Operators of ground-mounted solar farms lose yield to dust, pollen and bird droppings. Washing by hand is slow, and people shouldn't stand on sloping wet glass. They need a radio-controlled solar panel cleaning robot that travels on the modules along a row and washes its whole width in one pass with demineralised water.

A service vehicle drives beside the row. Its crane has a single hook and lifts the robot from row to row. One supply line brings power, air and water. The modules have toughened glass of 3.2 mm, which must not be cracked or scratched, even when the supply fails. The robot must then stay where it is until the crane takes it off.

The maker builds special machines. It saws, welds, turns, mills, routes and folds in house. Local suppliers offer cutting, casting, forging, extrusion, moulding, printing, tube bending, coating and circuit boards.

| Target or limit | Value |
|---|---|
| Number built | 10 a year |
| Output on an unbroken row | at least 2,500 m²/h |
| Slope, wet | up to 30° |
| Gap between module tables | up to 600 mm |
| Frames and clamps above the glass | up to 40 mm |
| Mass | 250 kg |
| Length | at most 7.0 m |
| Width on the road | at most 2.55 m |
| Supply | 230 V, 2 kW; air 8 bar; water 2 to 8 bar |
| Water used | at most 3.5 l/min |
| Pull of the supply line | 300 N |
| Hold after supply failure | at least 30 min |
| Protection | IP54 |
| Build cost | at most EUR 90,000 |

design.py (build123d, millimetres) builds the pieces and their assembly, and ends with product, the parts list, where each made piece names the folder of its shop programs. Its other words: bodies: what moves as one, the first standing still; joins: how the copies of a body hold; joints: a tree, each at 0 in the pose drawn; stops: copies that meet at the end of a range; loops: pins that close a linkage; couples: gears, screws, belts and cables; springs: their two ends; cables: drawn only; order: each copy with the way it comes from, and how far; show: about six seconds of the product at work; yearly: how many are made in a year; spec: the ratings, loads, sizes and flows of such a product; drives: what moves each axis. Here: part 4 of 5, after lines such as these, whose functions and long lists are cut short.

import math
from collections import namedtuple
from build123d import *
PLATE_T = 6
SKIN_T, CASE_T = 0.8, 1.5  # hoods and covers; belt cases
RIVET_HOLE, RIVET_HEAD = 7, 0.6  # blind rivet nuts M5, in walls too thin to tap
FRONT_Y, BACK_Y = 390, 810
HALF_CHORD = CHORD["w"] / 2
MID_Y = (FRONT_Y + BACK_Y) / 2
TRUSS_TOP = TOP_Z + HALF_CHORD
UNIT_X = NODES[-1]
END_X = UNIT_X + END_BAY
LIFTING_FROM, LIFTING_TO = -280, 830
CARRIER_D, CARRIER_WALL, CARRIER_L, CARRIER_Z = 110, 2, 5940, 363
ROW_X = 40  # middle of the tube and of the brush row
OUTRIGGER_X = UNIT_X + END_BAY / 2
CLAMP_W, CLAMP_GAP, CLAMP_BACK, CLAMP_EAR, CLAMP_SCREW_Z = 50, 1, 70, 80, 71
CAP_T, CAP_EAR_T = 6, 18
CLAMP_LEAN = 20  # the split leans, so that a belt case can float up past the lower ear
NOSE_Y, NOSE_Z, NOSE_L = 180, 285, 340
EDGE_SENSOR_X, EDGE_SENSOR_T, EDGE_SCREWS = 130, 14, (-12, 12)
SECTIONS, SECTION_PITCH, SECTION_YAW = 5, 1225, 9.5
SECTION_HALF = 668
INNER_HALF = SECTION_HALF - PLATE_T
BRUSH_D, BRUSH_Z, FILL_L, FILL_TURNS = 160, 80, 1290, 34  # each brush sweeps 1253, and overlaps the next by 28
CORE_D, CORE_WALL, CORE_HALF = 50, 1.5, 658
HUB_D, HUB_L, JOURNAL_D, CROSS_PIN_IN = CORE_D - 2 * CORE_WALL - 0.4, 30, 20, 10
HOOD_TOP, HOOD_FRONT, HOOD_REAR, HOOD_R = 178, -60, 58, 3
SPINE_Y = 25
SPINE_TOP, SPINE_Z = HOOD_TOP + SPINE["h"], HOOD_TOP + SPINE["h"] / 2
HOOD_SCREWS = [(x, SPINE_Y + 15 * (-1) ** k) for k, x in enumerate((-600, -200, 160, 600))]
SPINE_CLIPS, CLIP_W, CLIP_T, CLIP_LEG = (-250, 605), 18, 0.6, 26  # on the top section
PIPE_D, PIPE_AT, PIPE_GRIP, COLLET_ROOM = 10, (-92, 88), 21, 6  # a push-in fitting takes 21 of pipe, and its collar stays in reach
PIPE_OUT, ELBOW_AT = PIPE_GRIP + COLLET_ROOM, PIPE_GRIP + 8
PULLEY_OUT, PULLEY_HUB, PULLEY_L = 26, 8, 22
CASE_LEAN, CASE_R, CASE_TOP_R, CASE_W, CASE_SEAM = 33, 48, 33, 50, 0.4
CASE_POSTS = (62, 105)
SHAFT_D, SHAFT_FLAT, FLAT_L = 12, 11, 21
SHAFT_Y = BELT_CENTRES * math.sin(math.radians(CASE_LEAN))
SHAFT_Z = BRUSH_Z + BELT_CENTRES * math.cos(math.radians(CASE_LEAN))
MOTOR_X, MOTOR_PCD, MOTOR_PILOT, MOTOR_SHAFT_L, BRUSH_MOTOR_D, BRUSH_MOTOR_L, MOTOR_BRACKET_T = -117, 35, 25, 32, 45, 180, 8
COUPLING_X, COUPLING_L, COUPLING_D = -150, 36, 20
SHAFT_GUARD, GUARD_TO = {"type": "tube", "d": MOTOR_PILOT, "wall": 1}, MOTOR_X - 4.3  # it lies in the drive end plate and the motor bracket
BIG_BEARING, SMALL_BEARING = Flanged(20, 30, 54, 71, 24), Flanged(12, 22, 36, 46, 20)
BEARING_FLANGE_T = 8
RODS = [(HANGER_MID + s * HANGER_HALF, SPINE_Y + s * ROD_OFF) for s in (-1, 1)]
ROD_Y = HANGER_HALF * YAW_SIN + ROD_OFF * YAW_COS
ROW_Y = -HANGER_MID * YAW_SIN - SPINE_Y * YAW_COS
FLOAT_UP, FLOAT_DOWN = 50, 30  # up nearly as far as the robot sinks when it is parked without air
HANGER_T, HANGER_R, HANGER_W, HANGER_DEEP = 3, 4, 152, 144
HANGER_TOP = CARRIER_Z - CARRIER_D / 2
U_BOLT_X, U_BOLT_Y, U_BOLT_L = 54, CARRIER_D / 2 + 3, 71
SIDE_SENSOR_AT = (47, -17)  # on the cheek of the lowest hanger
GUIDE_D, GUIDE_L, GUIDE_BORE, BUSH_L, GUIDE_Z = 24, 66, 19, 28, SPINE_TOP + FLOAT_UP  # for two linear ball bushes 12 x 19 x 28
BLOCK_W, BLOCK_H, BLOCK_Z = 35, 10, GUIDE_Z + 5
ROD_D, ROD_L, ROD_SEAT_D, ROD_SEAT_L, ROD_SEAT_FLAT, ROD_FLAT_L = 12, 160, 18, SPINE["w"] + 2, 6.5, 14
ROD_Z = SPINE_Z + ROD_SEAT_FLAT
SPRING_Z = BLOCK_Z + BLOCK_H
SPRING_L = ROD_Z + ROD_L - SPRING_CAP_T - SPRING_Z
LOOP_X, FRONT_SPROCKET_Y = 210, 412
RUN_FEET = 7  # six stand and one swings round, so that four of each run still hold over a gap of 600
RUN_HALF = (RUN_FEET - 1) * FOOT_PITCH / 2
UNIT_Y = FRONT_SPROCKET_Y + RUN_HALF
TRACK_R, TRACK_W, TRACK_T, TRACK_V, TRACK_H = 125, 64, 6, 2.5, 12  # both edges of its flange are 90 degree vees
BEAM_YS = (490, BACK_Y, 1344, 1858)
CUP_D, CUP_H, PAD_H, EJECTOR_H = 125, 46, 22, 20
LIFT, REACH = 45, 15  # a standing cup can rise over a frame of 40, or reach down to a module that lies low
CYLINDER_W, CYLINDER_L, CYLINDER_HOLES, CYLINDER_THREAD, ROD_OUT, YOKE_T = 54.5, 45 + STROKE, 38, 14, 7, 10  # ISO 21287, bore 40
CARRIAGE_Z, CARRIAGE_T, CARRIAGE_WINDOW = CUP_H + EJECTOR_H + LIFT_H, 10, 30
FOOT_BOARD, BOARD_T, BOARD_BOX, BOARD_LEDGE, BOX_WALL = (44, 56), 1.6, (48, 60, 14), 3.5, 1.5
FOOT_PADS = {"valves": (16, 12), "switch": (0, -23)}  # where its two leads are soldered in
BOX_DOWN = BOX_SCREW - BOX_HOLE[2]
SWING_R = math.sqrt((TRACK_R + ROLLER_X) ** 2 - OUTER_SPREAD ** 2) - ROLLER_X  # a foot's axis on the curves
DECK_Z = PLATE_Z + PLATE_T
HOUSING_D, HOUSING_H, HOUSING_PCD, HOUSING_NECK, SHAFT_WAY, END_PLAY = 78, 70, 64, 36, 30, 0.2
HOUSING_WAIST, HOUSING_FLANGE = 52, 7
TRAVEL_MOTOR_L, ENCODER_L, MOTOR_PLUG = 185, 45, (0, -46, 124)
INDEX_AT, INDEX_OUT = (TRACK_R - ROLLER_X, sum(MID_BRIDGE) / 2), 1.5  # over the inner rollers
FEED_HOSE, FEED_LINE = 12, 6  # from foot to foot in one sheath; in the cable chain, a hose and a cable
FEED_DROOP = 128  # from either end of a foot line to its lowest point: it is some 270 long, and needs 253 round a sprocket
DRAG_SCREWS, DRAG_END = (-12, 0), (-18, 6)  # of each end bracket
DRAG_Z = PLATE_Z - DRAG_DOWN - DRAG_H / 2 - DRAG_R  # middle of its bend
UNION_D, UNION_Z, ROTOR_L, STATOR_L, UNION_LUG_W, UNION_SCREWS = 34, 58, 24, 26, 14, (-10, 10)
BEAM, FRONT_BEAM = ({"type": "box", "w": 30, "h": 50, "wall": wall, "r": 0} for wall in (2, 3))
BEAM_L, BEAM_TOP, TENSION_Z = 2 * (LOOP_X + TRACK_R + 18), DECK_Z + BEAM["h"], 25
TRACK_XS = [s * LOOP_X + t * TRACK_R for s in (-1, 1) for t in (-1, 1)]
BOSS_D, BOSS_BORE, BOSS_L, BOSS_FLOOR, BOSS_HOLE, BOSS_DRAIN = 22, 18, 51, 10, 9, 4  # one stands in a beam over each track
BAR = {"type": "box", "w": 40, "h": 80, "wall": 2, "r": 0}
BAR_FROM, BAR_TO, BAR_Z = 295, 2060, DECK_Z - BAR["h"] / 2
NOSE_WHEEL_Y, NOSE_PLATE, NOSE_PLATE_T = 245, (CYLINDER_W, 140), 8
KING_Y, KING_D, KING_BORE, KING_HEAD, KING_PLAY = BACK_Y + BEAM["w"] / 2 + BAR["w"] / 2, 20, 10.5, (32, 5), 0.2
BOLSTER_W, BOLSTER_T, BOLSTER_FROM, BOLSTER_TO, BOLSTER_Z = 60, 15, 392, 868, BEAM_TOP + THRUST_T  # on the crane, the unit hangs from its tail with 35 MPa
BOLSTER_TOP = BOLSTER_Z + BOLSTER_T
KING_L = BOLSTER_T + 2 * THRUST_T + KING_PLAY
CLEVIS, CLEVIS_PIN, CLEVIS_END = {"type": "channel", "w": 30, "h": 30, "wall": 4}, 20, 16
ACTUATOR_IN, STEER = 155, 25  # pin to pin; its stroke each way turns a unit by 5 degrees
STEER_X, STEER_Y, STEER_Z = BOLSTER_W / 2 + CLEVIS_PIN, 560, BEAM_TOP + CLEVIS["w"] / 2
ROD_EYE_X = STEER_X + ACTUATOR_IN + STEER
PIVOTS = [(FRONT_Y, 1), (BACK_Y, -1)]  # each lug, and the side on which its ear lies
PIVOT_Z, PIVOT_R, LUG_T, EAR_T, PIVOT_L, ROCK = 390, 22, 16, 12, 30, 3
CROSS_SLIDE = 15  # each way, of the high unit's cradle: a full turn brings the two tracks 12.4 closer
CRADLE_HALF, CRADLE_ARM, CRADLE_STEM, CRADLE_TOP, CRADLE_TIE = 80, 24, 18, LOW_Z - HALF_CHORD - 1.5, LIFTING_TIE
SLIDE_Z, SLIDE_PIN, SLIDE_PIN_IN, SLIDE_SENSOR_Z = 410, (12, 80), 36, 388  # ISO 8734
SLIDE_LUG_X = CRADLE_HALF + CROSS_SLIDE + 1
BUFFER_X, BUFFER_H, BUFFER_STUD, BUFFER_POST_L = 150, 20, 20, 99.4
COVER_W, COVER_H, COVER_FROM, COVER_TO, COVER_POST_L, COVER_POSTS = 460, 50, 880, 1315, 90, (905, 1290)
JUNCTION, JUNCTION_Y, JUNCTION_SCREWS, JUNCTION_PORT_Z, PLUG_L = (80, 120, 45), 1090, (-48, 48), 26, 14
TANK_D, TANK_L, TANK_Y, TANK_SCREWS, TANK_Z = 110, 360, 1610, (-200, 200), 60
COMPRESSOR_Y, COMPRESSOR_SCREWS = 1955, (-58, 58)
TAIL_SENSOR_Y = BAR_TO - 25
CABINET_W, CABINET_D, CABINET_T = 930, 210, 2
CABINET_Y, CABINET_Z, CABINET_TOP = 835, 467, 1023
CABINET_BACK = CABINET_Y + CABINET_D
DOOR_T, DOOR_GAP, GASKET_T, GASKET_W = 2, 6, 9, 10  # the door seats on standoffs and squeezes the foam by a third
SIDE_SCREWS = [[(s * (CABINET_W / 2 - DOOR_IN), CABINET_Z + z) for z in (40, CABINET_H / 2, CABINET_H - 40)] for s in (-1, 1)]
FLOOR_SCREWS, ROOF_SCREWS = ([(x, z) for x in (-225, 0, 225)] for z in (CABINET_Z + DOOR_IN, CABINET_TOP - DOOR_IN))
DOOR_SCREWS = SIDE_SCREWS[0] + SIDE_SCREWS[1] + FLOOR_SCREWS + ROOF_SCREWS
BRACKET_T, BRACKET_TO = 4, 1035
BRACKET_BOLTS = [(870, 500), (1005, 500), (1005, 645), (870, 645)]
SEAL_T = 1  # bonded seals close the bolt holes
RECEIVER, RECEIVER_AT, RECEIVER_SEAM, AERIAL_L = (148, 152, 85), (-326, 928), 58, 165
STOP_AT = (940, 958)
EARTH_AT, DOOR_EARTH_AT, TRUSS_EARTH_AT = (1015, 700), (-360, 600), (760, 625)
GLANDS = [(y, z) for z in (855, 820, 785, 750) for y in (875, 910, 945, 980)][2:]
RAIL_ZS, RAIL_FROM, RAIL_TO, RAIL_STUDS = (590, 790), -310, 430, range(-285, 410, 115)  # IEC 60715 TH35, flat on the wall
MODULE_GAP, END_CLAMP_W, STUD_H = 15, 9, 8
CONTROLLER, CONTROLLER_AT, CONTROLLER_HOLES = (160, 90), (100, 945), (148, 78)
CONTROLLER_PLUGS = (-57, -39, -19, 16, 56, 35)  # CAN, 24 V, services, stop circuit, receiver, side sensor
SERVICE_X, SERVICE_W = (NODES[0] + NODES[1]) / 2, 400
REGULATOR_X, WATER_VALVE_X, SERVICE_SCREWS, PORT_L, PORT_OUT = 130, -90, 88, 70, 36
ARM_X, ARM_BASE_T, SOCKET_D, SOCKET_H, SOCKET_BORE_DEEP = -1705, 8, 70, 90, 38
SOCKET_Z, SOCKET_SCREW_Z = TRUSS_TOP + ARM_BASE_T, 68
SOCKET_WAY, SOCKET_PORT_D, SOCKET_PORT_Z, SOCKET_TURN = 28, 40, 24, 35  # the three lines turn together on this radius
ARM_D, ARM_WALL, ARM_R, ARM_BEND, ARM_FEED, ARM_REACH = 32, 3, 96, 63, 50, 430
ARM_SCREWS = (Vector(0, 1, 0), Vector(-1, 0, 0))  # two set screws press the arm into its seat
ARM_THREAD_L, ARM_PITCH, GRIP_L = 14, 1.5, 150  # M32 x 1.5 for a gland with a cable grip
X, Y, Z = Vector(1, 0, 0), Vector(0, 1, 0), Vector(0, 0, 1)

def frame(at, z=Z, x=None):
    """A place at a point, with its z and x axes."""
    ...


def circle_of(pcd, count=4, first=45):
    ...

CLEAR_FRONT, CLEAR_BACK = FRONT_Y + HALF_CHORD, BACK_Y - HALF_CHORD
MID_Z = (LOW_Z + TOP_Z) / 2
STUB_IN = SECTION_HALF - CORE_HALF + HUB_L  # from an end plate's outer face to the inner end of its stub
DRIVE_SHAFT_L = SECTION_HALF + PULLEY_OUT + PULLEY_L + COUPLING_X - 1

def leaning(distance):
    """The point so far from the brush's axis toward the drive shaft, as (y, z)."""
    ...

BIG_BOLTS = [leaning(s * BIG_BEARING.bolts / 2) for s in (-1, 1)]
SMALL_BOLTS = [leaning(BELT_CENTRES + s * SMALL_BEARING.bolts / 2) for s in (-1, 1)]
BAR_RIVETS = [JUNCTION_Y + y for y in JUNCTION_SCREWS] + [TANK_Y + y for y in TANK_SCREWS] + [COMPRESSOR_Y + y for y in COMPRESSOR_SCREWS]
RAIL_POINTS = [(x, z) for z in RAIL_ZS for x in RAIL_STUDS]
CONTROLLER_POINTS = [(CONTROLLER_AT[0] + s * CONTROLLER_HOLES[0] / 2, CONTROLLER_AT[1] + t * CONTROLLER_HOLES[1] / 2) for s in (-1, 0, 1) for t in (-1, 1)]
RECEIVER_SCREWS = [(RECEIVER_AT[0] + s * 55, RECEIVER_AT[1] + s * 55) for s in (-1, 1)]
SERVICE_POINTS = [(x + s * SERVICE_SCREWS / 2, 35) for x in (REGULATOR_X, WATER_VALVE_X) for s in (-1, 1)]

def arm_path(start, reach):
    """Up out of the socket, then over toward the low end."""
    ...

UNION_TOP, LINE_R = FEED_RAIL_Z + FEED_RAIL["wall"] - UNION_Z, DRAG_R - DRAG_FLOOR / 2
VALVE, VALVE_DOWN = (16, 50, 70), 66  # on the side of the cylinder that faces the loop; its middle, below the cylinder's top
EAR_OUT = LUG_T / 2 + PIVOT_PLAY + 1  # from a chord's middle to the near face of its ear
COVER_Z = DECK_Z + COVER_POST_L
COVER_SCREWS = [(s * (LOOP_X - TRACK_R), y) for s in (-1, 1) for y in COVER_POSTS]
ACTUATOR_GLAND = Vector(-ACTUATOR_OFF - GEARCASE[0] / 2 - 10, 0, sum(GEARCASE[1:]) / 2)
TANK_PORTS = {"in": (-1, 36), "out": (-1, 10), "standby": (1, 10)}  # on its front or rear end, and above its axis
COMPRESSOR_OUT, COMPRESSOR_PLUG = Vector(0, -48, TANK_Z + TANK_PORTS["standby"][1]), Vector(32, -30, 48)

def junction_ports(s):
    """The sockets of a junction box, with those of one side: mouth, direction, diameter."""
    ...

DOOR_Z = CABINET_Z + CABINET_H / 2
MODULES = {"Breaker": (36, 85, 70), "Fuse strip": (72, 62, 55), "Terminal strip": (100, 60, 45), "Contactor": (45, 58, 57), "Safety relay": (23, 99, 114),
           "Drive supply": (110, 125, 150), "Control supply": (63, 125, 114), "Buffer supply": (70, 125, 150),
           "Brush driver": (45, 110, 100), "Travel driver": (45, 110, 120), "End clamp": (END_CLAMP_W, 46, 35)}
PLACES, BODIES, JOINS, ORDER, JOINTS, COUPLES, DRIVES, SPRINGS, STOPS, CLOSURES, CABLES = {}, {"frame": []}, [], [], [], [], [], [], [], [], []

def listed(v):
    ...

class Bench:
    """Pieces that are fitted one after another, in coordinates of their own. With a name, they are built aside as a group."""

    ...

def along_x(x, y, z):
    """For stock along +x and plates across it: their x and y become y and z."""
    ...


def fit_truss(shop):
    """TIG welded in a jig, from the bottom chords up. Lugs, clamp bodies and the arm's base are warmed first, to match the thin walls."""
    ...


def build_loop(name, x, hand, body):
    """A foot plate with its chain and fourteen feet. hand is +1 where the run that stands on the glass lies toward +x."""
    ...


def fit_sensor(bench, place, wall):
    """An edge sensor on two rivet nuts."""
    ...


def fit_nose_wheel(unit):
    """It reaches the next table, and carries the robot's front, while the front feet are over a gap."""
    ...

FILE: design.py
def fit_steering(unit, rocks):
    """The bolster, its king pin, and the self-locking actuator that turns the unit under it."""
    bolster, swings, steers = Bench(rocks, unit.place, rocks), f"{unit.name} actuator", f"{unit.name} steering"
    plate = bolster.fit("Bolster", Pos(0, 0, BOLSTER_Z))
    ears = [bolster.fit("Pivot ear", frame((0, y + t * (EAR_OUT + EAR_T / 2) - EAR_T / 2, PIVOT_Z), Y, X), Z, weld=plate) for y, t in PIVOTS]
    bolster.fit("Bolster clevis", frame((BOLSTER_W / 2, STEER_Y - CLEVIS_END, STEER_Z), Y, Z), X, weld=plate)
    for ear, (y, t) in zip(ears, PIVOTS):
        bolster.fit("Pivot bush", frame((0, y + t * (EAR_OUT - 1), PIVOT_Z), Y * t), Y * -t, 15, press=ear)
    bolster.fit("King bush", [Pos(0, y, BEAM_TOP) for y in (BEAM_YS[0], KING_Y)], -Z, 15, press=plate)
    unit.take(bolster, Z, 80)
    unit.fit("Thrust washer", Pos(0, KING_Y, BOLSTER_TOP), Z, 10)
    unit.fit("King pin", Pos(0, KING_Y, BEAM_TOP), Z, 25)
    unit.screws("ISO4762 M10x45", [(0, KING_Y, BEAM_TOP + KING_L + KING_HEAD[1])], Z)
    eyes = [Vector(x, STEER_Y, STEER_Z) for x in (STEER_X, ROD_EYE_X)]
    actuator = unit.unit([(piece, frame(eye, X, -Y), body) for piece, eye, body in zip(("Steering actuator", "Steering rod"), eyes, (swings, steers))], Y, 100)
    for eye, body in zip(eyes, (rocks, unit.body)):
        unit.screws("ISO4762 M6x40", [eye + Z * CLEVIS["w"] / 2], Z, body)
        unit.fit("Nut ISO7040 M6", frame(eye - Z * CLEVIS["w"] / 2, -Z), -Z, 12, body)
    unit.joint(unit.name, "hinge", rocks, (0, KING_Y, BOLSTER_Z + BOLSTER_T / 2), Z)
    unit.joint(swings, "hinge", rocks, eyes[0], Z)
    unit.joint(steers, "slide", swings, eyes[0] + X * ACTUATOR_IN / 2, X, range=[-STEER, STEER])
    CLOSURES.append({"between": [steers, unit.name], "at": unit.point(eyes[1]), "axis": listed(Z)})
    DRIVES.append({"joint": steers, "by": actuator, "rated": 750, "peak": 1000, "speed": 10})


def fit_cradle(shop):
    """The cross slide, which lets the high unit give sideways. Its tie keeps the unit square to the truss."""
    name = "cross slide"
    cradle, slide = Bench(name, Pos(UNIT_X, 0, 0), name), Bench(place=Pos(UNIT_X, 0, 0))
    tie = cradle.fit("Cradle tie", frame((0, FRONT_Y + LUG_T / 2, CRADLE_TOP - CRADLE_TIE["h"] / 2), Y, X))
    ends = {y: cradle.fit("Cradle end", frame((0, y + LUG_T / 2, PIVOT_Z), -Y, X), Y * -t, 20, weld=tie) for y, t in PIVOTS}
    bushes = {(s, y): slide.fit("Pivot bush", frame((s * (SLIDE_LUG_X - 1), y, SLIDE_Z), X * s), X * -s, 15, press=lug) for (s, y), lug in SLIDE_LUGS.items()}
    shop.take(cradle, -Z, 90)
    for s, y in SLIDE_LUGS:
        slide.fit("Slide pin", frame((s * (CRADLE_HALF - SLIDE_PIN_IN), y, SLIDE_Z), X * s), X * s, SLIDE_PIN[1] - 10, name, press=ends[y])
    slide.fit("Slide sensor", frame((-SLIDE_LUG_X - EAR_T, FRONT_Y, SLIDE_SENSOR_Z), -X), -X, 16)
    STOPS.extend({"joint": name, "at": s * CROSS_SLIDE, "between": [ends[BACK_Y], bushes[s, BACK_Y]]} for s in (-1, 1))
    slide.joint(name, "slide", "frame", (0, MID_Y, SLIDE_Z), X, range=[-CROSS_SLIDE, CROSS_SLIDE], holds_by="load")
    return name


def fit_unit(shop, name, s, back_chord, mount):
    """A walking unit: two loops and a nose wheel under a welded frame. mount: the body that it rocks under."""
    unit, rocks, on_bar = Bench(name, Pos(s * UNIT_X, 0, 0), name), f"{name} bolster", DECK_Z + RIVET_HEAD
    bar = unit.fit("Support bar", frame((0, BAR_FROM, BAR_Z), Y, X))
    beams = [unit.fit("Cross beam" if k else "Front beam", along_x(-BEAM_L / 2, y, DECK_Z + BEAM["h"] / 2), Z, weld=bar) for k, y in enumerate(BEAM_YS)]
    floors = [DECK_Z + section["wall"] for section in (FRONT_BEAM, BEAM, BEAM, BEAM)]
    for beam, y, z in zip(beams, BEAM_YS, floors):  # each is bolted down in the jig while it is welded
        unit.fit("Track boss", [Pos(x, y, z) for x in TRACK_XS], Z, weld=beam)
    unit.fit("King block", Pos(0, KING_Y, DECK_Z), Z, weld=[bar, beams[1]])
    unit.fit("Buffer post", [Pos(t * BUFFER_X, BEAM_YS[1], BEAM_TOP) for t in (-1, 1)], Z, weld=beams[1])
    unit.fit("Unit clevis", frame((ROD_EYE_X + CLEVIS_PIN, STEER_Y + CLEVIS_END, STEER_Z), -Y, Z), Z, weld=beams[0])
    unit.fit("Nose plate", Pos(0, NOSE_WHEEL_Y, DECK_Z), Z, weld=bar)
    fit_sensor(unit, frame((BAR["w"] / 2, TAIL_SENSOR_Y, BAR_Z), X, Y), bar)
    unit.fit("Rivet nut", [Pos(0, y, DECK_Z) for y in BAR_RIVETS], Z, 14, crimp=bar)
    unit.fit("Air tank", Pos(0, TANK_Y, on_bar), Z, 60)
    unit.screws("ISO4762 M5x16", [(0, TANK_Y + y, on_bar + 3) for y in TANK_SCREWS], Z)
    unit.fit("Compressor", Pos(0, COMPRESSOR_Y, on_bar), Z, 20)
    unit.screws("ISO4762 M5x16", [(0, COMPRESSOR_Y + y, on_bar + 3) for y in COMPRESSOR_SCREWS], Z)
    unit.fit("Junction box", Pos(0, JUNCTION_Y, on_bar), Z, 10)
    unit.screws("ISO4762 M5x20", [(0, JUNCTION_Y + y, on_bar + 5) for y in JUNCTION_SCREWS], Z)
    nose = fit_nose_wheel(unit)
    for hand in (-1, 1):
        unit.take(build_loop(f"loop {len(LOOPS) + 1}", s * UNIT_X + hand * LOOP_X, hand, name), -Z, 330)
        for y, z in zip(BEAM_YS, floors):  # these screws go through the plate into the tracks
            unit.fit("Screw ISO4762 M8x30", [Pos(hand * LOOP_X + t * TRACK_R, y, z + BOSS_FLOOR) for t in (-1, 1)], Z, BOSS_L + 22)
        middle = Vector(hand * LOOP_X, BEAM_YS[0], DECK_Z + TENSION_Z)  # a screw, locked between two nuts, pushes the front housing and tensions the chain
        unit.fit("Nut ISO4032 M8", [frame(middle + Y * t * BEAM["w"] / 2, Y * t) for t in (-1, 1)], Z, 60)
        unit.screws("ISO4017 M8x90", [(middle.X, FRONT_SPROCKET_Y + HOUSING_WAIST / 2 + 90, middle.Z)], Y)
    buffers = unit.fit("Buffer", [Pos(t * BUFFER_X, BEAM_YS[1], BEAM_TOP + BUFFER_POST_L) for t in (-1, 1)], Z, 24)
    standing = [nose] + [foot for _, _, feet in LOOPS[-2:] for foot in feet[:RUN_FEET - 1]]  # on flat glass it can rock only once these have let go
    unit.joint(rocks, "hinge", mount, (0, MID_Y, PIVOT_Z), Y, range=[-ROCK, ROCK], after={f"{foot.name} lift": LIFT for foot in standing})
    STOPS.extend({"joint": rocks, "at": -t * ROCK, "between": [buffer, back_chord]} for t, buffer in zip((-1, 1), buffers))
    fit_steering(unit, rocks)
    unit.fit("Cover standoff", [Pos(x, y, DECK_Z) for x, y in COVER_SCREWS], Z, 20)
    unit.fit("Unit cover", frame((0, 0, COVER_Z), -Y, X), Z, 60)
    unit.screws("ISO7380 M5x8", [(x, y, COVER_Z + SKIN_T) for x, y in COVER_SCREWS], Z)
    fit_sensor(shop, frame((s * (OUTRIGGER_X - EDGE_SENSOR_X), NOSE_Y - HALF_CHORD, NOSE_Z), -Y, X), f"Nose bar-{len(UNITS) + 1}")
    shop.take(unit, -Z, 200)
    for y, t in PIVOTS:  # each shoulder passes through lug and bush, and is held by a washer and a nut
        end = frame((s * UNIT_X, y + t * (PIVOT_L - LUG_T / 2), PIVOT_Z), Y * t)
        shop.fit("Pivot screw", end * Rot(180, 0, 0), [Y * -t * (PIVOT_L + 26), X * -s * 400], body=mount)
        shop.fit("Pivot washer", end, Y * t, 20, mount)
        shop.fit("Nut ISO7040 M10", end * Pos(0, 0, 2), Y * t, 20, mount)
    UNITS.append((unit, nose))


def fit_section(shop, k, carrier):
    """A brush section, and the two hangers in which it floats."""
    name, brush, drive = f"section {k}", f"brush {k}", f"brush {k} drive"
    rods = [f"{name} low rod", f"{name} high rod"]
    part = Bench(name, Location((ROW_X + (k - (SECTIONS + 1) / 2) * SECTION_PITCH, ROW_Y, 0), SECTION_YAW), name)
    lean, axis, shaft = Vector(0, *leaning(1)) - Z * BRUSH_Z, Vector(0, 0, BRUSH_Z), Vector(0, SHAFT_Y, SHAFT_Z)
    out = lambda centre, a, s=-1, x=Z: frame(centre + X * s * (SECTION_HALF + a), X * s, x)  # so far outside an end plate
    spine = part.fit("Spine", along_x(-INNER_HALF, SPINE_Y, SPINE_Z))
    part.fit("Drive end plate", along_x(-SECTION_HALF, 0, 0), -X, 20, weld=spine)
    part.fit("Idle end plate", along_x(INNER_HALF, 0, 0), X, 20, weld=spine)
    part.fit("Motor bracket", along_x(MOTOR_X - MOTOR_BRACKET_T, 0, 0), Y, 20, weld=spine)
    for (x, _), s, rod in zip(RODS, (-1, 1), rods):
        part.fit("Rod seat", frame((x, SPINE_Y - s * ROD_SEAT_L / 2, SPINE_Z), Y * s, Z), -Y, ROD_SEAT_L + 5, rod)
    if k == SECTIONS:
        part.fit("Spine clip", [along_x(x, SPINE_Y, SPINE_TOP + CLIP_T) for x in SPINE_CLIPS], Z, CLIP_LEG + 5, clamp=spine)
    part.fit("Rivet nut", [frame((x, y, HOOD_TOP), -Z) for x, y in HOOD_SCREWS], -Z, 14, crimp=spine)
    part.fit("Hood", along_x(0, 0, -RIVET_HEAD), -Z, 160)
    part.screws("ISO7380 M5x16", [(x, y, HOOD_TOP - RIVET_HEAD - SKIN_T) for x, y in HOOD_SCREWS], -Z)
    pipe = part.fit("Spray pipe", along_x(-SECTION_HALF - PIPE_OUT, *PIPE_AT), X, 2 * SECTION_HALF + 20)
    part.fit("Screw ISO4026 M3x8", frame((SECTION_HALF - PLATE_T / 2, PIPE_AT[0] - PIPE_D / 2 - 8, PIPE_AT[1]), -Y), -Y, 12)
    for s in (-1, 1):
        part.fit("Pipe cap" if (k, s) in ((1, -1), (SECTIONS, 1)) else "Pipe elbow", out(Vector(0, *PIPE_AT), COLLET_ROOM, s, Y * s), X * s, PIPE_GRIP + 4, press=pipe)  # held by a collet and sealed by an O-ring
    motor_place, flat = frame(shaft + X * MOTOR_X, -X, Z), SHAFT_FLAT - SHAFT_D / 2
    motor = part.unit([("Brush motor", motor_place, name), ("Brush motor shaft", motor_place, drive)], X, 45)
    part.screws("ISO4762 M4x16", [shaft + (MOTOR_X - MOTOR_BRACKET_T, y, z) for y, z in circle_of(MOTOR_PCD)], -X)
    part.fit("Coupling", frame(shaft + X * COUPLING_X, -X, Z), -X, 25, drive)
    part.fit("Drive shaft", frame(shaft + X * (COUPLING_X - 1), -X, Z), -X, DRIVE_SHAFT_L, drive)
    part.fit("Screw ISO4026 M5x5", [Pos(shaft + (COUPLING_X + s * 10, 0, flat + 5)) for s in (-1, 1)], Z, 8, drive)
    part.fit("Shaft guard", frame(shaft + X * GUARD_TO, -X, Z), -X, DRIVE_SHAFT_L + 40)
    bearings = [("Brush", BIG_BEARING, BIG_BOLTS, axis, -1, brush), ("Brush", BIG_BEARING, BIG_BOLTS, axis, 1, brush), ("Shaft", SMALL_BEARING, SMALL_BOLTS, shaft, -1, drive)]
    for kind, size, bolts, centre, s, body in bearings:
        part.unit([(f"{kind} bearing housing", out(centre, 0, s, lean), name), (f"{kind} bearing ring", out(centre, 0, s, Y * -s), body)], X * s, 55)
        part.screws("ISO7380 M6x25", [(s * INNER_HALF, y, z) for y, z in bolts], X * -s)
        part.fit("Nut ISO7040 M6", [out(Vector(0, y, z), BEARING_FLANGE_T, s) for y, z in bolts], X * s, 14)
    roll = Bench(brush, part.place, brush)
    core = roll.fit("Brush core", frame(axis - X * CORE_HALF, X, Z))
    for s in (-1, 1):
        roll.fit("Brush hub", out(axis, -STUB_IN, s), X * s, HUB_L + 5, weld=core)
    roll.fit("Bristle fill", frame(axis, X), X, 2 * CORE_HALF, press=core)
    part.take(roll, -Z, 160)
    for piece, s in (("Drive stub", -1), ("Idle stub", 1)):
        part.fit(piece, out(axis, -STUB_IN, s), X * s, STUB_IN + 30, brush)
    part.fit("Spring pin", [Pos(axis + X * s * (CORE_HALF - CROSS_PIN_IN)) for s in (-1, 1)], -Z, CORE_D + 5, brush, press=core)
    for _, size, _, centre, s, body in bearings:
        part.fit("Screw ISO4026 M5x5", frame(centre + (s * (SECTION_HALF + size.length - 4), 0, -size.bore / 2 - 5), -Z), -Z, 8, body)
    pulleys = []
    for piece, centre, body in (("Plain pulley", axis, brush), ("Pulley", shaft, drive)):
        pulleys.append(part.fit(piece, out(centre, PULLEY_OUT), -X, PULLEY_L + 3, body))
        part.fit("Screw ISO4026 M5x8", Pos(centre + (-SECTION_HALF - PULLEY_OUT - PULLEY_HUB / 2, 0, flat + 8)), Z, 10, body)
    belt = part.copy("Toothed belt", out(axis, PULLEY_OUT + (PULLEY_HUB + PULLEY_L) / 2, -1, lean))
    part.step([belt], in_place="wound")
    part.fit("Case standoff", [out(axis + lean * d, 0) for d in CASE_POSTS], -X, 55)
    case = Bench(f"belt case {k}", part.place, name)
    band = case.fit("Case band", out(axis, 0, -1, lean))
    case.fit("Case lid", out(axis, CASE_W, -1, lean), -X, 10, weld=band)
    part.take(case, -X, CASE_W + 5)
    part.screws("ISO7380 M5x8", [axis + lean * d - X * (SECTION_HALF + CASE_W + CASE_T) for d in CASE_POSTS], -X)

    hangers = []
    for (x, y), turn in zip(RODS, (0, 180)):
        hanger = Bench(f"hanger {2 * k - 1 + len(hangers)}", Location((part.point(x, y, 0)[0], 0, 0), turn))
        saddle = hanger.fit("Hanger", frame((0, 0, HANGER_TOP), -Y, X))
        block = hanger.fit("Guide block", along_x(HANGER_T - HANGER_W / 2, -ROD_Y, BLOCK_Z + BLOCK_H / 2), -Z, 35, weld=saddle)
        sleeve = hanger.fit("Guide sleeve", Pos(0, -ROD_Y, GUIDE_Z), -Z, GUIDE_L + 5, weld=block)
        for z, way in ((0, -Z), (GUIDE_L - BUSH_L, Z)):
            hanger.fit("Guide bush", Pos(0, -ROD_Y, GUIDE_Z + z), way, BUSH_L + 5, press=sleeve)
        shop.take(hanger, -Z, 40)
        strap = Bench(place=hanger.place)
        strap.fit("U-bolt", [Pos(s * U_BOLT_X, 0, CARRIER_Z) for s in (-1, 1)], Z, 135, clamp=carrier)  # 0.8 N m on each nut spares the thin tube
        strap.fit("Nut ISO7040 M6", [frame((s * U_BOLT_X, t * U_BOLT_Y, HANGER_TOP - HANGER_T), -Z) for s in (-1, 1) for t in (-1, 1)], -Z, 14)
        if hanger.name == "hanger 1":  # it looks down at the lower edge of the row
            cheek = frame((-HANGER_W / 2, SIDE_SENSOR_AT[0], HANGER_TOP + SIDE_SENSOR_AT[1]), -X, -Y)
            SIDE_SENSOR.append(strap.place * cheek)
            strap.fit("Edge sensor", cheek, -X, 10)
            strap.screws("ISO4762 M5x25", [(cheek * Pos(x, 0, EDGE_SENSOR_T)).position for x in EDGE_SCREWS], -X)
            strap.fit("Nut ISO7040 M5", [cheek * frame((x, 0, -HANGER_T), -Z) for x in EDGE_SCREWS], X, 9)
        hangers.append((strap, sleeve))
    shop.take(part, -Y, 450)
    for (strap, sleeve), rod, (x, y) in zip(hangers, rods, RODS):
        spring = strap.fit("Float spring", Pos(0, -ROD_Y, SPRING_Z), Z, 160)
        cap = strap.fit("Spring cap", Pos(0, -ROD_Y, SPRING_Z + SPRING_L), Z, 130, rod)
        strap.fit("Float rod", Pos(0, -ROD_Y, ROD_Z), Z, ROD_L + 70, rod)
        SPRINGS.append({"copy": spring, "from": ["frame", strap.point(0, -ROD_Y, SPRING_Z)], "to": [rod, strap.point(0, -ROD_Y, SPRING_Z + SPRING_L)]})
        up = FLOAT_UP - 1  # the tilted spine meets the sleeve's rim a little sooner
        part.joint(rod, "slide", "frame", (x, y, GUIDE_Z + GUIDE_L / 2), Z, range=[-FLOAT_DOWN, up])
        STOPS.extend([{"joint": rod, "at": up, "between": [spine, sleeve]}, {"joint": rod, "at": -FLOAT_DOWN, "between": [cap, sleeve]}])
    part.joint(name, "hinge", rods[0], (RODS[0][0], SPINE_Y, SPINE_Z), Y)  # each rod floats by itself, and the section tilts between them
    CLOSURES.append({"type": "slot", "between": [name, rods[1]], "at": part.point(RODS[1][0], SPINE_Y, SPINE_Z), "axis": part.way(Y), "along": part.way(X)})
    part.joint(brush, "hinge", name, axis, X)
    part.joint(drive, "hinge", name, shaft - X * SECTION_HALF, X)
    COUPLES.append({"follows": brush, "drive": drive, "between": pulleys, "belt": belt})
    DRIVES.append({"joint": drive, "by": motor, "rated": 3, "peak": 6, "speed": 1800})
    BRUSHES.append(part)


def fit_cabinet(shop):
    box, inside = Bench("cabinet"), CABINET_Y + CABINET_T
    body = box.fit("Cabinet body", Pos(0, CABINET_Y, CABINET_Z))
    floor = box.fit("Cabinet floor", along_x(0, CABINET_Y, CABINET_Z), -Z, 35, weld=body)
    roof = box.fit("Cabinet roof", along_x(0, CABINET_Y, CABINET_TOP), Z, 35, weld=body)
    for sheet, points, inward in ((body, SIDE_SCREWS[0], X), (body, SIDE_SCREWS[1], -X), (floor, FLOOR_SCREWS, Z), (roof, ROOF_SCREWS, -Z)):
        box.fit("Door standoff", [frame((x, CABINET_BACK - CABINET_T, z), Y) for x, z in points], [-Y * 12, inward * 30, Y * 60], press=sheet)
    box.fit("Rail stud", [frame((x, CABINET_Y, z), Y) for x, z in RAIL_POINTS], -Y, 14, press=body)
    box.fit("Board standoff", [frame((x, CABINET_Y, z), Y) for x, z in CONTROLLER_POINTS], -Y, 14, press=body)
    rails = box.fit("DIN rail", [frame((0, inside, z), Y) for z in RAIL_ZS], Y, 220)
    box.fit("Nut ISO4032 M5", [frame((x, inside + 1, z), Y) for x, z in RAIL_POINTS], Y, 220)
    rows = (["Terminal strip", "Breaker", "Control supply", "Buffer supply", "Safety relay", "Contactor", "Contactor", "Drive supply", "Drive supply"],
            ["Brush driver"] * SECTIONS + ["Travel driver"] * 4 + ["Fuse strip"])
    for rail, z, row in zip(rails, RAIL_ZS, rows):
        x = RAIL_FROM + MODULE_GAP
        for piece in row:  # each leans on an end clamp, down the slope
            at = Vector(x + MODULES[piece][0] / 2, inside, z)
            box.fit("End clamp", frame((x - END_CLAMP_W / 2, inside, z), Y), Y, 220, snap=rail)
            MODULE_AT[box.fit(piece, frame(at, Y), Y, 220, snap=rail)] = at
            x += MODULES[piece][0] + MODULE_GAP
    box.fit("Controller board", frame((CONTROLLER_AT[0], inside + STUD_H, CONTROLLER_AT[1]), Y, -X), Y, 220)
    box.screws("ISO7380 M3x5", [(x, inside + STUD_H + BOARD_T, z) for x, z in CONTROLLER_POINTS], Y)
    receiver = frame((RECEIVER_AT[0], CABINET_Y, RECEIVER_AT[1]), -Y, X)
    box.unit([("Receiver", receiver), ("Receiver gasket", receiver), ("Receiver lid", receiver * Pos(0, 0, RECEIVER[2] - 6)), ("Aerial", receiver * frame((0, RECEIVER[1] / 2, 40), Y))], -Y, 20)
    box.screws("ISO7380 M5x8", [(x, inside, z) for x, z in RECEIVER_SCREWS], Y)
    wall = -CABINET_W / 2
    stop = frame((wall, *STOP_AT), -X)
    box.unit([("Stop body", stop), ("Stop head", stop)], -X, 50)
    box.fit("Stop nut", frame((wall + CABINET_T, *STOP_AT), X), X, 50)
    box.fit("Gland", [frame((wall, y, z), -X) for y, z in GLANDS], -X, 14)
    box.fit("Gland nut", [frame((wall + CABINET_T, y, z), X) for y, z in GLANDS], [X * 40, Y * 220])
    box.fit("Earth seal", frame((wall, *EARTH_AT), -X), -X, 10)
    box.screws("ISO4762 M6x16", [(wall - SEAL_T, *EARTH_AT)], -X)
    box.fit("Nut ISO7040 M6", frame((wall + CABINET_T, *EARTH_AT), X), [X * 40, Y * 220])  # earth stud
    shop.take(box, Y, 320)
    for s in (-1, 1):
        shop.screws("ISO4762 M8x20", [(s * (CABINET_W / 2 + BRACKET_T), y, z) for y, z in BRACKET_BOLTS], X * s)
        for piece, off in (("Bolt seal", 0), ("Nut ISO7040 M8", SEAL_T)):
            shop.fit(piece, [frame((s * (CABINET_W / 2 - CABINET_T - off), y, z), X * -s) for y, z in BRACKET_BOLTS], X * -s, 15)
    shop.screws("ISO4762 M5x8", [(wall - BRACKET_T, *TRUSS_EARTH_AT)], -X)  # earths the truss
    shop.fit("Door gasket", frame((0, CABINET_BACK + (DOOR_GAP - GASKET_T) / 2, DOOR_Z), Y, -X), Y, 20, glue=body)
    door, outside = Bench("door"), CABINET_BACK + DOOR_GAP + DOOR_T
    sheet = door.fit("Cabinet door", frame((0, outside - DOOR_T, DOOR_Z), Y, -X))
    stud = frame((DOOR_EARTH_AT[0], outside, DOOR_EARTH_AT[1]), -Y)
    door.fit("Earth stud", stud, Y, 20, press=sheet)
    door.fit("Nut ISO7040 M6", stud * Pos(0, 0, DOOR_T), -Y, 20)
    shop.take(door, Y, 30)
    shop.fit("Door seal", [frame((x, outside, z), Y) for x, z in DOOR_SCREWS], Y, 10)
    shop.screws("ISO7380 M5x10", [(x, outside + SEAL_T, z) for x, z in DOOR_SCREWS], Y)

def fit_supply(shop):
    for piece, x in (("Air regulator", REGULATOR_X), ("Water valve", WATER_VALVE_X)):
        shop.fit(piece, frame((SERVICE_X + x, CLEAR_BACK, MID_Z + SERVICE_POINTS[0][1]), -Y, X), Z, 220)
    shop.screws("ISO4762 M5x8", [(SERVICE_X + x, CLEAR_BACK - 3, MID_Z + z) for x, z in SERVICE_POINTS], -Y)
    arm = Bench("supply arm", Pos(ARM_X, MID_Y, ARM_Z))
    tube = arm.fit("Supply arm", Location())
    arm.step([arm.copy("Arm guard", Location())], along=tube)
    path = arm_path(0, ARM_REACH)
    arm.fit("Arm bush", frame(path @ 0, -Z, Y), -Z, 30, press=tube)
    arm.fit("Arm gland", frame(path @ 1, path % 1, Y), path % 1, 15)
    shop.take(arm, Z, 60)
    for way in ARM_SCREWS:
        shop.fit("Screw ISO4026 M8x20", frame(Vector(ARM_X, MID_Y, SOCKET_Z + SOCKET_SCREW_Z) + way * (ARM_D / 2 + 20), way), way, 24)
    shop.fit("Port grommet", frame((ARM_X + SOCKET_D / 2 - 2, MID_Y, SOCKET_Z + SOCKET_PORT_Z), X), X, 18, press="Arm socket-1")


def fit_carrier(shop):
    way = -Y.rotate(Axis.X, CLAMP_LEAN)
    tube = shop.fit("Carrier tube", along_x(ROW_X - CARRIER_L / 2, 0, CARRIER_Z), way, 100)
    for s, body in ((-1, "Clamp body-1"), (1, "Clamp body-2")):
        place = along_x(s * OUTRIGGER_X - CLAMP_W / 2, 0, CARRIER_Z) * Rot(0, 0, CLAMP_LEAN)
        cap = shop.fit("Clamp cap", place, way, 70)
        shop.screws("ISO4762 M8x35", [(place * Pos(-CLAMP_GAP - CAP_EAR_T, t * CLAMP_SCREW_Z, CLAMP_W / 2)).position for t in (-1, 1)], way)
        JOINS.extend([[tube, body, "clamp"], [tube, cap, "clamp"]])
        shop.fit("Tube plug", frame((ROW_X + s * CARRIER_L / 2, 0, CARRIER_Z), X * s), X * s, 25, press=tube)
    return tube


ARM_Z = SOCKET_Z + SOCKET_H - SOCKET_BORE_DEEP
MODULE_AT, SLIDE_LUGS, LOOPS, UNITS, BRUSHES, SIDE_SENSOR = {}, {}, [], [], [], []
SHOP = Bench()
BACK_CHORD = fit_truss(SHOP)
CRADLE = fit_cradle(SHOP)
fit_unit(SHOP, "low unit", -1, BACK_CHORD, "frame")
fit_unit(SHOP, "high unit", 1, BACK_CHORD, CRADLE)
CARRIER = fit_carrier(SHOP)
for number in range(1, SECTIONS + 1):
    fit_section(SHOP, number, CARRIER)
fit_cabinet(SHOP)
fit_supply(SHOP)


# ================================================================ cables and hoses
LANE_Z, BUNDLE_Y = TRUSS_TOP + 8, FRONT_Y + 10  # lines are strapped to the truss; the straps are left off
BEHIND_TUBE = Vector(0, 88, CARRIER_Z + 42)
PORT_Y, PORT_Z = CLEAR_BACK - PORT_OUT, MID_Z + SERVICE_POINTS[0][1]
DUCT_Z, UPPER_DUCT_Z = sum(RAIL_ZS) / 2 + 5, RAIL_ZS[1] + 85  # between and above the rows of modules
AIR, EARTH = "blue plastic", "#9ab820 plastic"


def cable(d, *ways, finish="black rubber"):
    """Where one way ends and the next begins, it hangs free."""
    CABLES.append({"d": d, "finish": finish, "through": [point for way in ways for point in way]})


def terminal(module, side, y=30, x=0):
    """A point on the top (1) or bottom (-1) of a module on its rail."""
    return MODULE_AT[module] + (x, y, side * MODULES[module.split("-")[0]][1] / 2)


def through_gland(inside, gland, *corners, radius=40):
    """Along the corners inside the cabinet and out through a gland, then on to the other corners."""
    (y, z), wall = GLANDS[gland], -CABINET_W / 2
    return SHOP.lay(radius, *inside, (wall + 55, y, z), (wall - 75 - 4 * (len(GLANDS) - 1 - gland), y, z), *corners)


def from_module(module, gland, *corners, radius=40):
    """From a module along the duct to a gland, and on."""
    start, duct = terminal(module, 1 if MODULE_AT[module].Z < DUCT_Z else -1, 35), DUCT_Z - 20 + gland % 3 * 8
    return through_gland([start, (start.X, start.Y, duct), (min(start.X - 2 * radius, -330), GLANDS[gland][0], duct)], gland, *corners, radius=radius)


def controller_plugs():
    board = Vector(CONTROLLER_AT[0], CABINET_Y + CABINET_T + STUD_H + BOARD_T + 3, CONTROLLER_AT[1] - CONTROLLER[1] / 2 + 6)
    return [board - X * x for x in CONTROLLER_PLUGS]


def jumper(d, a, b, duct=DUCT_Z, **look):
    cable(d, SHOP.lay(4 * d, a, (a.X, a.Y, duct), (b.X, b.Y, duct), b), **look)


def wire_cabinet():
    brush, travel = [f"Brush driver-{k}" for k in range(1, SECTIONS + 1)], [f"Travel driver-{k}" for k in range(1, 5)]
    for a, b in (("Breaker-1", "Control supply-1"), ("Breaker-1", "Contactor-1"), ("Contactor-1", "Contactor-2"), ("Contactor-2", "Drive supply-1"),
                 ("Contactor-2", "Drive supply-2"), ("Terminal strip-1", "Breaker-1")):  # 230 V and earth, below the modules
        jumper(7, terminal(a, -1, 30, 8), terminal(b, -1, 30, -8), RAIL_ZS[0] - 95, finish="grey plastic")
    for a, b in (("Control supply-1", "Buffer supply-1"), ("Terminal strip-1", "Safety relay-1"), ("Safety relay-1", "Contactor-1"), ("Safety relay-1", "Contactor-2")):  # 24 V; coils and mirror contacts
        jumper(5, terminal(a, 1, 15, 5), terminal(b, 1, 15, -5), DUCT_Z - 20, finish="blue plastic")
    for module, x in (("Buffer supply-1", 25), ("Terminal strip-1", 15)):  # the buffered 24 V, to its fuses and back
        jumper(5, terminal(module, 1, 8, 20), terminal("Fuse strip-1", -1, 8, x), DUCT_Z + x, finish="blue plastic")
    for a, b, duct in ((terminal("Terminal strip-1", 1, 25, 32), terminal("Contactor-1", 1, 30, -12), -10), (terminal("Contactor-1", 1, 30, 12), terminal("Contactor-2", 1, 30, -12), -35),
                       (terminal("Contactor-2", 1, 30, 12), terminal("Terminal strip-1", 1, 25, 22), -3)):  # the switched 24 V, through the third pole of both
        jumper(5, a, b, DUCT_Z + duct, finish="orange plastic")
    for k, driver in enumerate(travel):  # for their logic and the brakes
        jumper(5, terminal("Terminal strip-1", 1, 16, 44 - 6 * k), terminal(driver, -1, 16, 12), DUCT_Z + 32, finish="blue plastic")
    for supply, drivers, x in (("Drive supply-1", brush, -28), ("Drive supply-2", travel, -3)):  # 48 V, through a fuse for each driver
        jumper(6, terminal(supply, 1, 30, -30), terminal("Fuse strip-1", -1, 30, x), DUCT_Z + 15, finish="red plastic")
        for k, driver in enumerate(drivers):
            jumper(5, terminal("Fuse strip-1", 1, 36, x + 5 * k), terminal(driver, 1, 75, -15), UPPER_DUCT_Z, finish="red plastic")
    jumper(5, terminal(brush[0], -1, 60, -12), terminal("Terminal strip-1", 1, 25, 8), DUCT_Z, finish="violet plastic")  # CAN, on to the units
    for a, b in zip(brush + travel, (brush + travel)[1:]):  # CAN
        jumper(5, terminal(a, 1, 30, 10), terminal(b, 1, 30, -10), UPPER_DUCT_Z, finish="violet plastic")
    plugs = controller_plugs()
    jumper(5, terminal(travel[-1], 1, 30, 10), plugs[0], UPPER_DUCT_Z, finish="violet plastic")
    over = lambda p: (p.X, p.Y, UPPER_DUCT_Z + 5)
    for plug, end in ((plugs[1], terminal("Terminal strip-1", 1, 20, -42)), (plugs[2], terminal("Terminal strip-1", 1, 10, -42)), (plugs[3], terminal("Safety relay-1", 1, 90))):
        side = Vector(RAIL_FROM - 5, end.Y, 0)
        cable(5, SHOP.lay(16, plug, over(plug), side + Z * (UPPER_DUCT_Z + 5), side + Z * (DUCT_Z - 15), (end.X, end.Y, DUCT_Z - 15), end), finish="grey plastic")
    radio, relay = Vector(RECEIVER_AT[0] + 3, CABINET_Y - 8, RECEIVER_AT[1]), terminal("Safety relay-1", 1, 55)
    contacts = radio - X * 6.5  # the receiver's two stop contacts
    cable(5, SHOP.lay(20, contacts, (contacts.X, relay.Y, radio.Z), (contacts.X, relay.Y, DUCT_Z + 8), (relay.X, relay.Y, DUCT_Z + 8), relay), finish="yellow plastic")
    cable(6, SHOP.lay(24, radio, radio + Y * 45, (radio.X + 120, radio.Y + 45, UPPER_DUCT_Z), (plugs[4].X, plugs[4].Y, UPPER_DUCT_Z), plugs[4]), finish="grey plastic")
    button, relay = Vector(45 - CABINET_W / 2, *STOP_AT), terminal("Safety relay-1", 1, 70)
    cable(5, SHOP.lay(20, button, (RAIL_FROM - 20, *STOP_AT), (RAIL_FROM - 20, relay.Y, DUCT_Z), (relay.X, relay.Y, DUCT_Z), relay), finish="yellow plastic")
    stud, strip = Vector(CABINET_T + 3 - CABINET_W / 2, EARTH_AT[0], EARTH_AT[1] - 5), terminal("Terminal strip-1", 1, 25, -25)
    cable(4, SHOP.lay(15, stud, stud - Z * 35, (strip.X, strip.Y, stud.Z - 35), strip), finish=EARTH)
    door = Vector(DOOR_EARTH_AT[0], CABINET_BACK + DOOR_GAP - 3, DOOR_EARTH_AT[1] + 5)
    cable(4, SHOP.lay(25, stud + Z * 10, stud + (30, 0, 90), (door.X, stud.Y, stud.Z + 90), door + (0, -8, 50), door), finish=EARTH)
    head, screw = Vector(-CABINET_W / 2 - 4, EARTH_AT[0] - 5, EARTH_AT[1]), Vector(-CABINET_W / 2 - BRACKET_T - 3, TRUSS_EARTH_AT[0] + 4, TRUSS_EARTH_AT[1])
    cable(4, SHOP.lay(20, head, (screw.X - 2, 935, head.Z), (screw.X - 2, 935, screw.Z), screw), finish=EARTH)


def board_pads(name, top):
    x, z = FOOT_PADS[name]
    return top + (-x, CYLINDER_W / 2 + BOARD_LEDGE + BOARD_T, z - BOX_DOWN)


def wire_lift(bench, top):
    """The board's lead to the valves and the position sensor. Returns the middle of the valve block."""
    valve, pads = top + (-(CYLINDER_W + VALVE[0]) / 2, 0, -VALVE_DOWN), board_pads("valves", top)
    plug = valve + (-3, VALVE[1] / 2, 24)
    cable(4, [bench.at(pads, Y), bench.at(pads + Y * 12, Y), bench.at((pads + plug) / 2 + Y * 30, plug - pads), bench.at(plug + Y * 19, -Y), bench.at(plug, -Y)], finish="grey plastic")
    return valve


def wire_feet(loop, hand, feet):
    """Air and five cores go from the union to the foot that carries it, and from there in one sheath from foot to foot."""
    face = Y * VALVE[1] / 2
    for k, foot in enumerate(feet):
        valve, lift, raised = wire_lift(foot, Z * CARRIAGE_Z), f"{foot.name} lift", LIFT * (k >= RUN_FEET - 1)
        ejector = Vector(0, 0, CUP_H + EJECTOR_H / 2 + raised)
        # Two hoses, for suction and blow-off, and the vacuum switch's lead bow out as the cup rises.
        for start, end, side, finish in ((valve - face + (-4, 0, 24), ejector + (-31, -8, 0), -1, AIR), (valve - face + (4, 0, 24), ejector + (-23, -8, 0), -1, AIR),
                                         (board_pads("switch", Z * CARRIAGE_Z), ejector + (-20, 8, 0), 1, "grey plastic")):
            bow = (start + end) / 2
            cable(4, [foot.at(start, Y * side), foot.at((bow.X + 8, side * (72 + raised / 3), bow.Z), -Z, lift), foot.at(end, Y * -side, lift)], finish=finish)
    for foot, ahead in zip(feet, feet[1:]):  # each line hangs in a slack bow, which it gives up as it swings round a sprocket
        start, end = foot.at(valve + (-2, 0, -15) + face * hand, Y * hand), ahead.at(valve + (-2, 0, -15) - face * hand, Y * hand)
        a, b = Vector(start[1]), Vector(end[1])
        middle = (a + b) / 2 + (Vector(start[2]) - Vector(end[2])) * (b - a).length / 5
        sag = math.sqrt(FEED_DROOP ** 2 - (((middle - a).length + (b - middle).length) / 2) ** 2)
        cable(FEED_HOSE, [start, SHOP.at(middle - Z * sag, b - a, foot.body), end])
    for s, finish in ((-1, AIR), (1, "black rubber")):
        start, end = Vector(UNION_D / 2 - SWING_R - 2, 7 * s, UNION_Z + ROTOR_L / 2), valve + (-3, 16 * s, -VALVE[2] / 2)
        cable(FEED_LINE, feet[RUN_FEET - 1].lay(25, start, (end.X, end.Y, start.Z), end), finish=finish)


def port(name, s=1):
    return junction_ports(s)[name][0] + (0, JUNCTION_Y, DECK_Z + RIVET_HEAD)


def tank_port(name):
    end, z = TANK_PORTS[name]
    return Vector(0, TANK_Y + end * (TANK_L / 2 + 10), DECK_Z + RIVET_HEAD + TANK_Z + z)


def wire_unit(unit, nose, s, loops):
    for loop, hand, feet in loops:
        wire_feet(loop, hand, feet)
        for off, finish in ((-FEED_LINE / 2 - 0.3, AIR), (FEED_LINE / 2 + 0.3, "black rubber")):  # down through the plate, and through the cable chain to the union
            start, x, bend = port("union", hand) + Y * off, hand * (LOOP_X + off), RUN_HALF + DRAG_END[1] + LINE_R
            down = unit.lay(25, start, (x, start.Y, start.Z), (x, start.Y, DRAG_Z + LINE_R), (x, UNIT_Y, DRAG_Z + LINE_R))
            along = [(x, UNIT_Y + y, DRAG_Z + s * LINE_R) for y, s in ((RUN_HALF / 2, 1), (bend, 1), (bend, -1), (RUN_HALF + DRAG_END[0], -1))]
            cable(FEED_LINE, down, unit.lay(LINE_R, *along), finish=finish)
        start, sensor = port("index", hand), Vector(hand * LOOP_X + INDEX_AT[0], UNIT_Y + INDEX_AT[1] - 6, DECK_Z + 20)
        cable(5, unit.lay(18, start, (sensor.X, start.Y, start.Z), sensor))
    cable(10, [unit.at(tank_port("out"), -Y), unit.at((0, BEAM_YS[2] - 20, tank_port("out").Z), -Y), unit.at(port("air"), -Y)], finish=AIR)
    compressor = Vector(0, COMPRESSOR_Y, DECK_Z + RIVET_HEAD)
    cable(8, [unit.at(compressor + COMPRESSOR_OUT, -Y), unit.at(tank_port("standby"), -Y)], finish=AIR)

    def along_beams(name, side, x, to):
        """From a side socket, up onto the beams and along them."""
        start, z = port(name, side), BEAM_TOP + 5
        return start, (side * x, start.Y, start.Z), (side * x, start.Y + math.copysign(130, to - start.Y), z), (side * x, to, z)

    valve = Vector(nose.point(wire_lift(nose, Z * DECK_Z) - Y * VALVE[1] / 2)) - unit.place.position
    cable(8, unit.lay(30, *along_beams("middle", -1, 122, BEAM_YS[0] - 50), (-52, valve.Y - 12, BEAM_TOP), (-52, valve.Y - 6, valve.Z), valve), finish=AIR)
    head = Vector(s * (OUTRIGGER_X - EDGE_SENSOR_X), NOSE_Y - HALF_CHORD - RIVET_HEAD - EDGE_SENSOR_T / 2, NOSE_Z + 14)
    cable(5, unit.lay(20, *along_beams("front", -1, 105, BEAM_YS[0] - 50)), [SHOP.at(head + (0, 60, 22), -Y), SHOP.at(head, -Z)])
    cable(5, unit.lay(20, *along_beams("front", 1, 105, STEER_Y + 190)), [unit.at((STEER_X + ACTUATOR_GLAND.Z, STEER_Y - ACTUATOR_GLAND.X, STEER_Z), -Y, f"{unit.name} actuator")])
    head = Vector(BAR["w"] / 2 + RIVET_HEAD + EDGE_SENSOR_T / 2, TAIL_SENSOR_Y, BAR_Z + 14)
    cable(5, unit.lay(20, *along_beams("middle", 1, 122, BEAM_YS[-1] + 110), (head.X, head.Y, BEAM_TOP), head))
    plug = compressor + COMPRESSOR_PLUG
    cable(5, unit.lay(20, *along_beams("rear", 1, 105, plug.Y), plug + X * 20, plug))
    if s > 0:
        head = Vector(UNIT_X - SLIDE_LUG_X - EAR_T - 26, FRONT_Y, SLIDE_SENSOR_Z)
        cable(5, unit.lay(20, *along_beams("rear", -1, 134, BEAM_YS[0] + 40)), [SHOP.at(head + (-55, 45, -15), -Y), SHOP.at(head, X)])


def off_the_chord(s, x):
    """Where a line leaves the back chord, for a slack bow down to a walking unit."""
    return SHOP.at((s * (UNIT_X - x), BACK_Y + 50, LANE_Z + 8), Y + X * s * 0.5)


def to_motor(part, x):
    """From x along the back of the carrier tube, then in a bow that leaves room for the float into the motor's tail."""
    tail = Vector(MOTOR_X + BRUSH_MOTOR_L + PLUG_L, SHAFT_Y + 8, SHAFT_Z)
    past = part.point(tail)[0] - x
    start = BEHIND_TUBE + (x + past + (10 if past > 0 else 170), 25, 0)
    return start, [part.at(tail + (70, 35, 60), -Z), part.at(tail + X * 10, -X), part.at(tail, -X)]


def elbow(s):
    """Where a hose ends in the elbow at the low (-1) or high (1) end of a spray pipe."""
    return Vector(s * (SECTION_HALF + COLLET_ROOM + ELBOW_AT), PIPE_AT[0], PIPE_AT[1] + ELBOW_AT - PIPE_GRIP)


def wire_robot():
    wire_cabinet()
    # The umbilical brings 230 V, air and water down the supply arm. Its sheath ends at the arm's foot, and the three lines run on unbroken.
    path = Pos(ARM_X, MID_Y, ARM_Z) * arm_path(0, ARM_REACH)
    bend = [SHOP.at(path.position_at(mm / path.length), path.tangent_at(mm / path.length)) for mm in (0, ARM_FEED, ARM_FEED + math.radians(ARM_BEND) * ARM_R, path.length)]
    fork = Vector(ARM_X, MID_Y, ARM_Z + 2)
    cable(22, [SHOP.at(fork, Z)], bend[1:], SHOP.lay(190, path @ 1 + (path % 1) * GRIP_L, path @ 1 + (path % 1) * (GRIP_L + 190), (-2700, MID_Y, 830), (-3120, MID_Y, 11), (-3400, MID_Y, 11)))
    regulator, valve = (Vector(SERVICE_X + x, PORT_Y, PORT_Z) for x in (REGULATOR_X, WATER_VALVE_X))
    half = X * PORT_L / 2

    def arch(offset, rise_x, top, fall_x, y):
        start = fork + offset
        port = Vector(ARM_X + SOCKET_TURN, start.Y, fork.Z - SOCKET_TURN + offset.X)
        return [SHOP.at(start, -Z), SHOP.at(port, X), SHOP.at((rise_x, start.Y, port.Z + 8), X + Z * 0.3), SHOP.at((top[0], (start.Y + y) / 2, top[1]), X), SHOP.at((fall_x, y, 760), -Z)]

    mains = from_module("Breaker-1", 11, (-700, 745, LANE_Z), (-900, 745, LANE_Z))
    cable(9, arch(Vector(-6, 0, 0), -1560, (-1170, 985), -990, 745), [[body, at, [-c for c in way]] for body, at, way in mains[::-1]])
    cable(10, arch(Vector(2.5, -5, 0), -1600, (-1235, 985), -1085, 690), SHOP.lay(50, (-1085, 690, 720), (-1085, 690, PORT_Z), (-1140, PORT_Y, PORT_Z), regulator + half))
    cable(10, arch(Vector(2.5, 5, 0), -1590, (-1290, 935), -1200, 660), SHOP.lay(45, (-1200, 660, 720), (-1200, 660, PORT_Z), (-1390, 660, PORT_Z), (-1410, PORT_Y, PORT_Z), valve + half))
    cable(7, from_module("Terminal strip-1", 13, (-720, 790, LANE_Z), (regulator.X + 60, 790, LANE_Z), (regulator.X, PORT_Y, LANE_Z), regulator + Z * 52, radius=25))
    cable(5, SHOP.lay(20, regulator + (-17, 0, 40), valve + (15, 0, 40)))
    drain = regulator - Z * 105
    cable(10, SHOP.lay(37, drain, drain - Z * 75, (drain.X - 110, PORT_Y, drain.Z - 75), (drain.X - 200, 730, drain.Z - 15), (-END_X + 110, 730, drain.Z - 15), (-END_X + 70, 730, LANE_Z + 12), (-END_X - 25, 730, LANE_Z + 12),
                       (-END_X - 25, 730, 615), (-END_X - 100, 730, 615)))  # the filter blows its condensate off past the end of the truss

    # Each travel motor has its own cable from its driver. A bus cable brings both 24 V rails and CAN to each unit, and a hose fills its tank.
    for (unit, nose), s, first in zip(UNITS, (-1, 1), (8, 5)):
        wire_unit(unit, nose, s, LOOPS[1 + s:3 + s])
        lane = lambda k: [(-700 if s < 0 else -610, 715 + 12 * k + 45 * (s < 0), LANE_Z + 2 + 10 * (s < 0)), (s * (UNIT_X - 330 + 25 * k), 715 + 12 * k + 45 * (s < 0), LANE_Z + 2 + 10 * (s < 0))]
        for k, hand in enumerate((-1, 1)):
            plug, on_cover = Vector(hand * LOOP_X, UNIT_Y + RUN_HALF, DECK_Z + HOUSING_H) + MOTOR_PLUG, COVER_Z + SKIN_T + 5.5
            cable(10, from_module(f"Travel driver-{s + 2 + k}", first + k, *lane(k), radius=45), [off_the_chord(s, 150 - 60 * s * hand)],
                  unit.lay(60, (hand * 150, COVER_TO - 130, on_cover), (hand * 150, COVER_TO + 60, on_cover), (plug.X, plug.Y - 150, plug.Z), plug))
        bus = port("bus")
        cable(9, from_module("Terminal strip-1", first + 2, *lane(2), radius=45), [off_the_chord(s, 120)],
              unit.lay(40, (56, COVER_FROM - 25, COVER_Z + 90), (56, COVER_FROM - 25, BEAM_TOP), (bus.X, bus.Y - 60, bus.Z), bus))
        outlet, up, inlet = regulator - half + Z * 6 * s, regulator.X - 85, tank_port("in")
        hose = [(up, 740, LANE_Z + 14), (-UNIT_X + 210, 790, LANE_Z + 14)] if s < 0 else [(up, 703, LANE_Z), (UNIT_X - 360, 703, LANE_Z)]
        cable(10, SHOP.lay(35, outlet, (up, PORT_Y, outlet.Z), *hose), [off_the_chord(s, 170)], unit.lay(40, inlet - Y * 240, inlet), finish=AIR)
    head = (SIDE_SENSOR[0] * Pos(0, 14, EDGE_SENSOR_T / 2)).position
    plug, (y, z) = controller_plugs()[-1], GLANDS[12]
    inside = [plug, (plug.X, plug.Y, UPPER_DUCT_Z - 8), (plug.X - 90, y, UPPER_DUCT_Z - 8), (RAIL_FROM - 50, y, UPPER_DUCT_Z - 8), (RAIL_FROM - 50, y, z)]
    cable(6, through_gland(inside, 12, (-690, 800, LANE_Z + 26), (-690, 425, LANE_Z + 26), (-1160, 425, LANE_Z), (-1160, FRONT_Y - 35, LANE_Z + 4), (-1370, 230, 540), BEHIND_TUBE + (-1580, 37, 0),
                           BEHIND_TUBE + (-1750, 10, -62), BEHIND_TUBE + (head.X + 110, 10, -62), (head.X + 40, head.Y + 30, head.Z + 48), (head.X, head.Y + 18, head.Z + 40), head, radius=25))

    # Each brush motor's cable goes over the front chord and down behind the carrier tube; the top one runs with the two water hoses.
    def bundle(k):
        y, z = BUNDLE_Y + 11 * (k % 2), LANE_Z + 12 + 10 * (k // 2)
        return [(LIFTING_TO - 250, 470 + 12 * k, LANE_Z), (LIFTING_TO - 60, y, z + 35), (END_X + 110, y, z)]

    falls = ((-1130, -1550), (-705, -830), (45, -380), (1135, 860))
    for k, part in enumerate(BRUSHES):
        lane_y = 440 + 10 * k
        top = [(-650 + 14 * k, 800, LANE_Z + 16), (-650 + 14 * k, lane_y, LANE_Z + 16)]
        if k < len(falls):
            over, foot = falls[k]
            top += [(over, lane_y, LANE_Z)] * (k != 1) + [(over, FRONT_Y - 35, LANE_Z + 4), ((over + foot) / 2, 230, 540)]
        else:
            foot = 2270
            top += [*bundle(2), (2215, 290, 545)]
        start, bow = to_motor(part, foot)
        cable(7, from_module(f"Brush driver-{k + 1}", k, *top, BEHIND_TUBE + (foot, 25, 0), start), bow)
    for k, (part, s, fall) in enumerate(((BRUSHES[-1], -1, [(2205, 290, 540), (2245, 130, 395), (2120, 120, 270)]), (BRUSHES[-2], 1, [(2150, 325, 530), (2055, 200, 400)]))):
        outlet, up = valve - half + Z * (12 * k - 6), valve.X - 80
        lane = SHOP.lay(36, outlet, (up, PORT_Y, outlet.Z), (up, 700 - 14 * k, LANE_Z), (up + 150, 530 - 14 * k, LANE_Z), *bundle(k)[:2])
        mouth = elbow(s)
        way = [part.at(mouth + (0, 60, 150), -Z - Y), part.at(mouth + Z * 30, -Z), part.at(mouth, -Z)] if s < 0 else [part.at(mouth + (30, 65, 150), -Z - Y), part.at(mouth + Z * 45, -Z), part.at(mouth, -Z)]
        cable(10, lane, SHOP.lay(160, *bundle(k)[1:], *fall)[1:], way)
    for upper, lower in zip(BRUSHES[1:-1], BRUSHES):  # the water goes on from section to section, in bows over the belt cases
        cable(10, [upper.at(elbow(-1), Z), upper.at(elbow(-1) + Z * 25, Z), upper.at(elbow(-1) + (5, 110, 175), Y), lower.at(elbow(1) + Z * 90, -Z), lower.at(elbow(1), -Z)])


wire_robot()
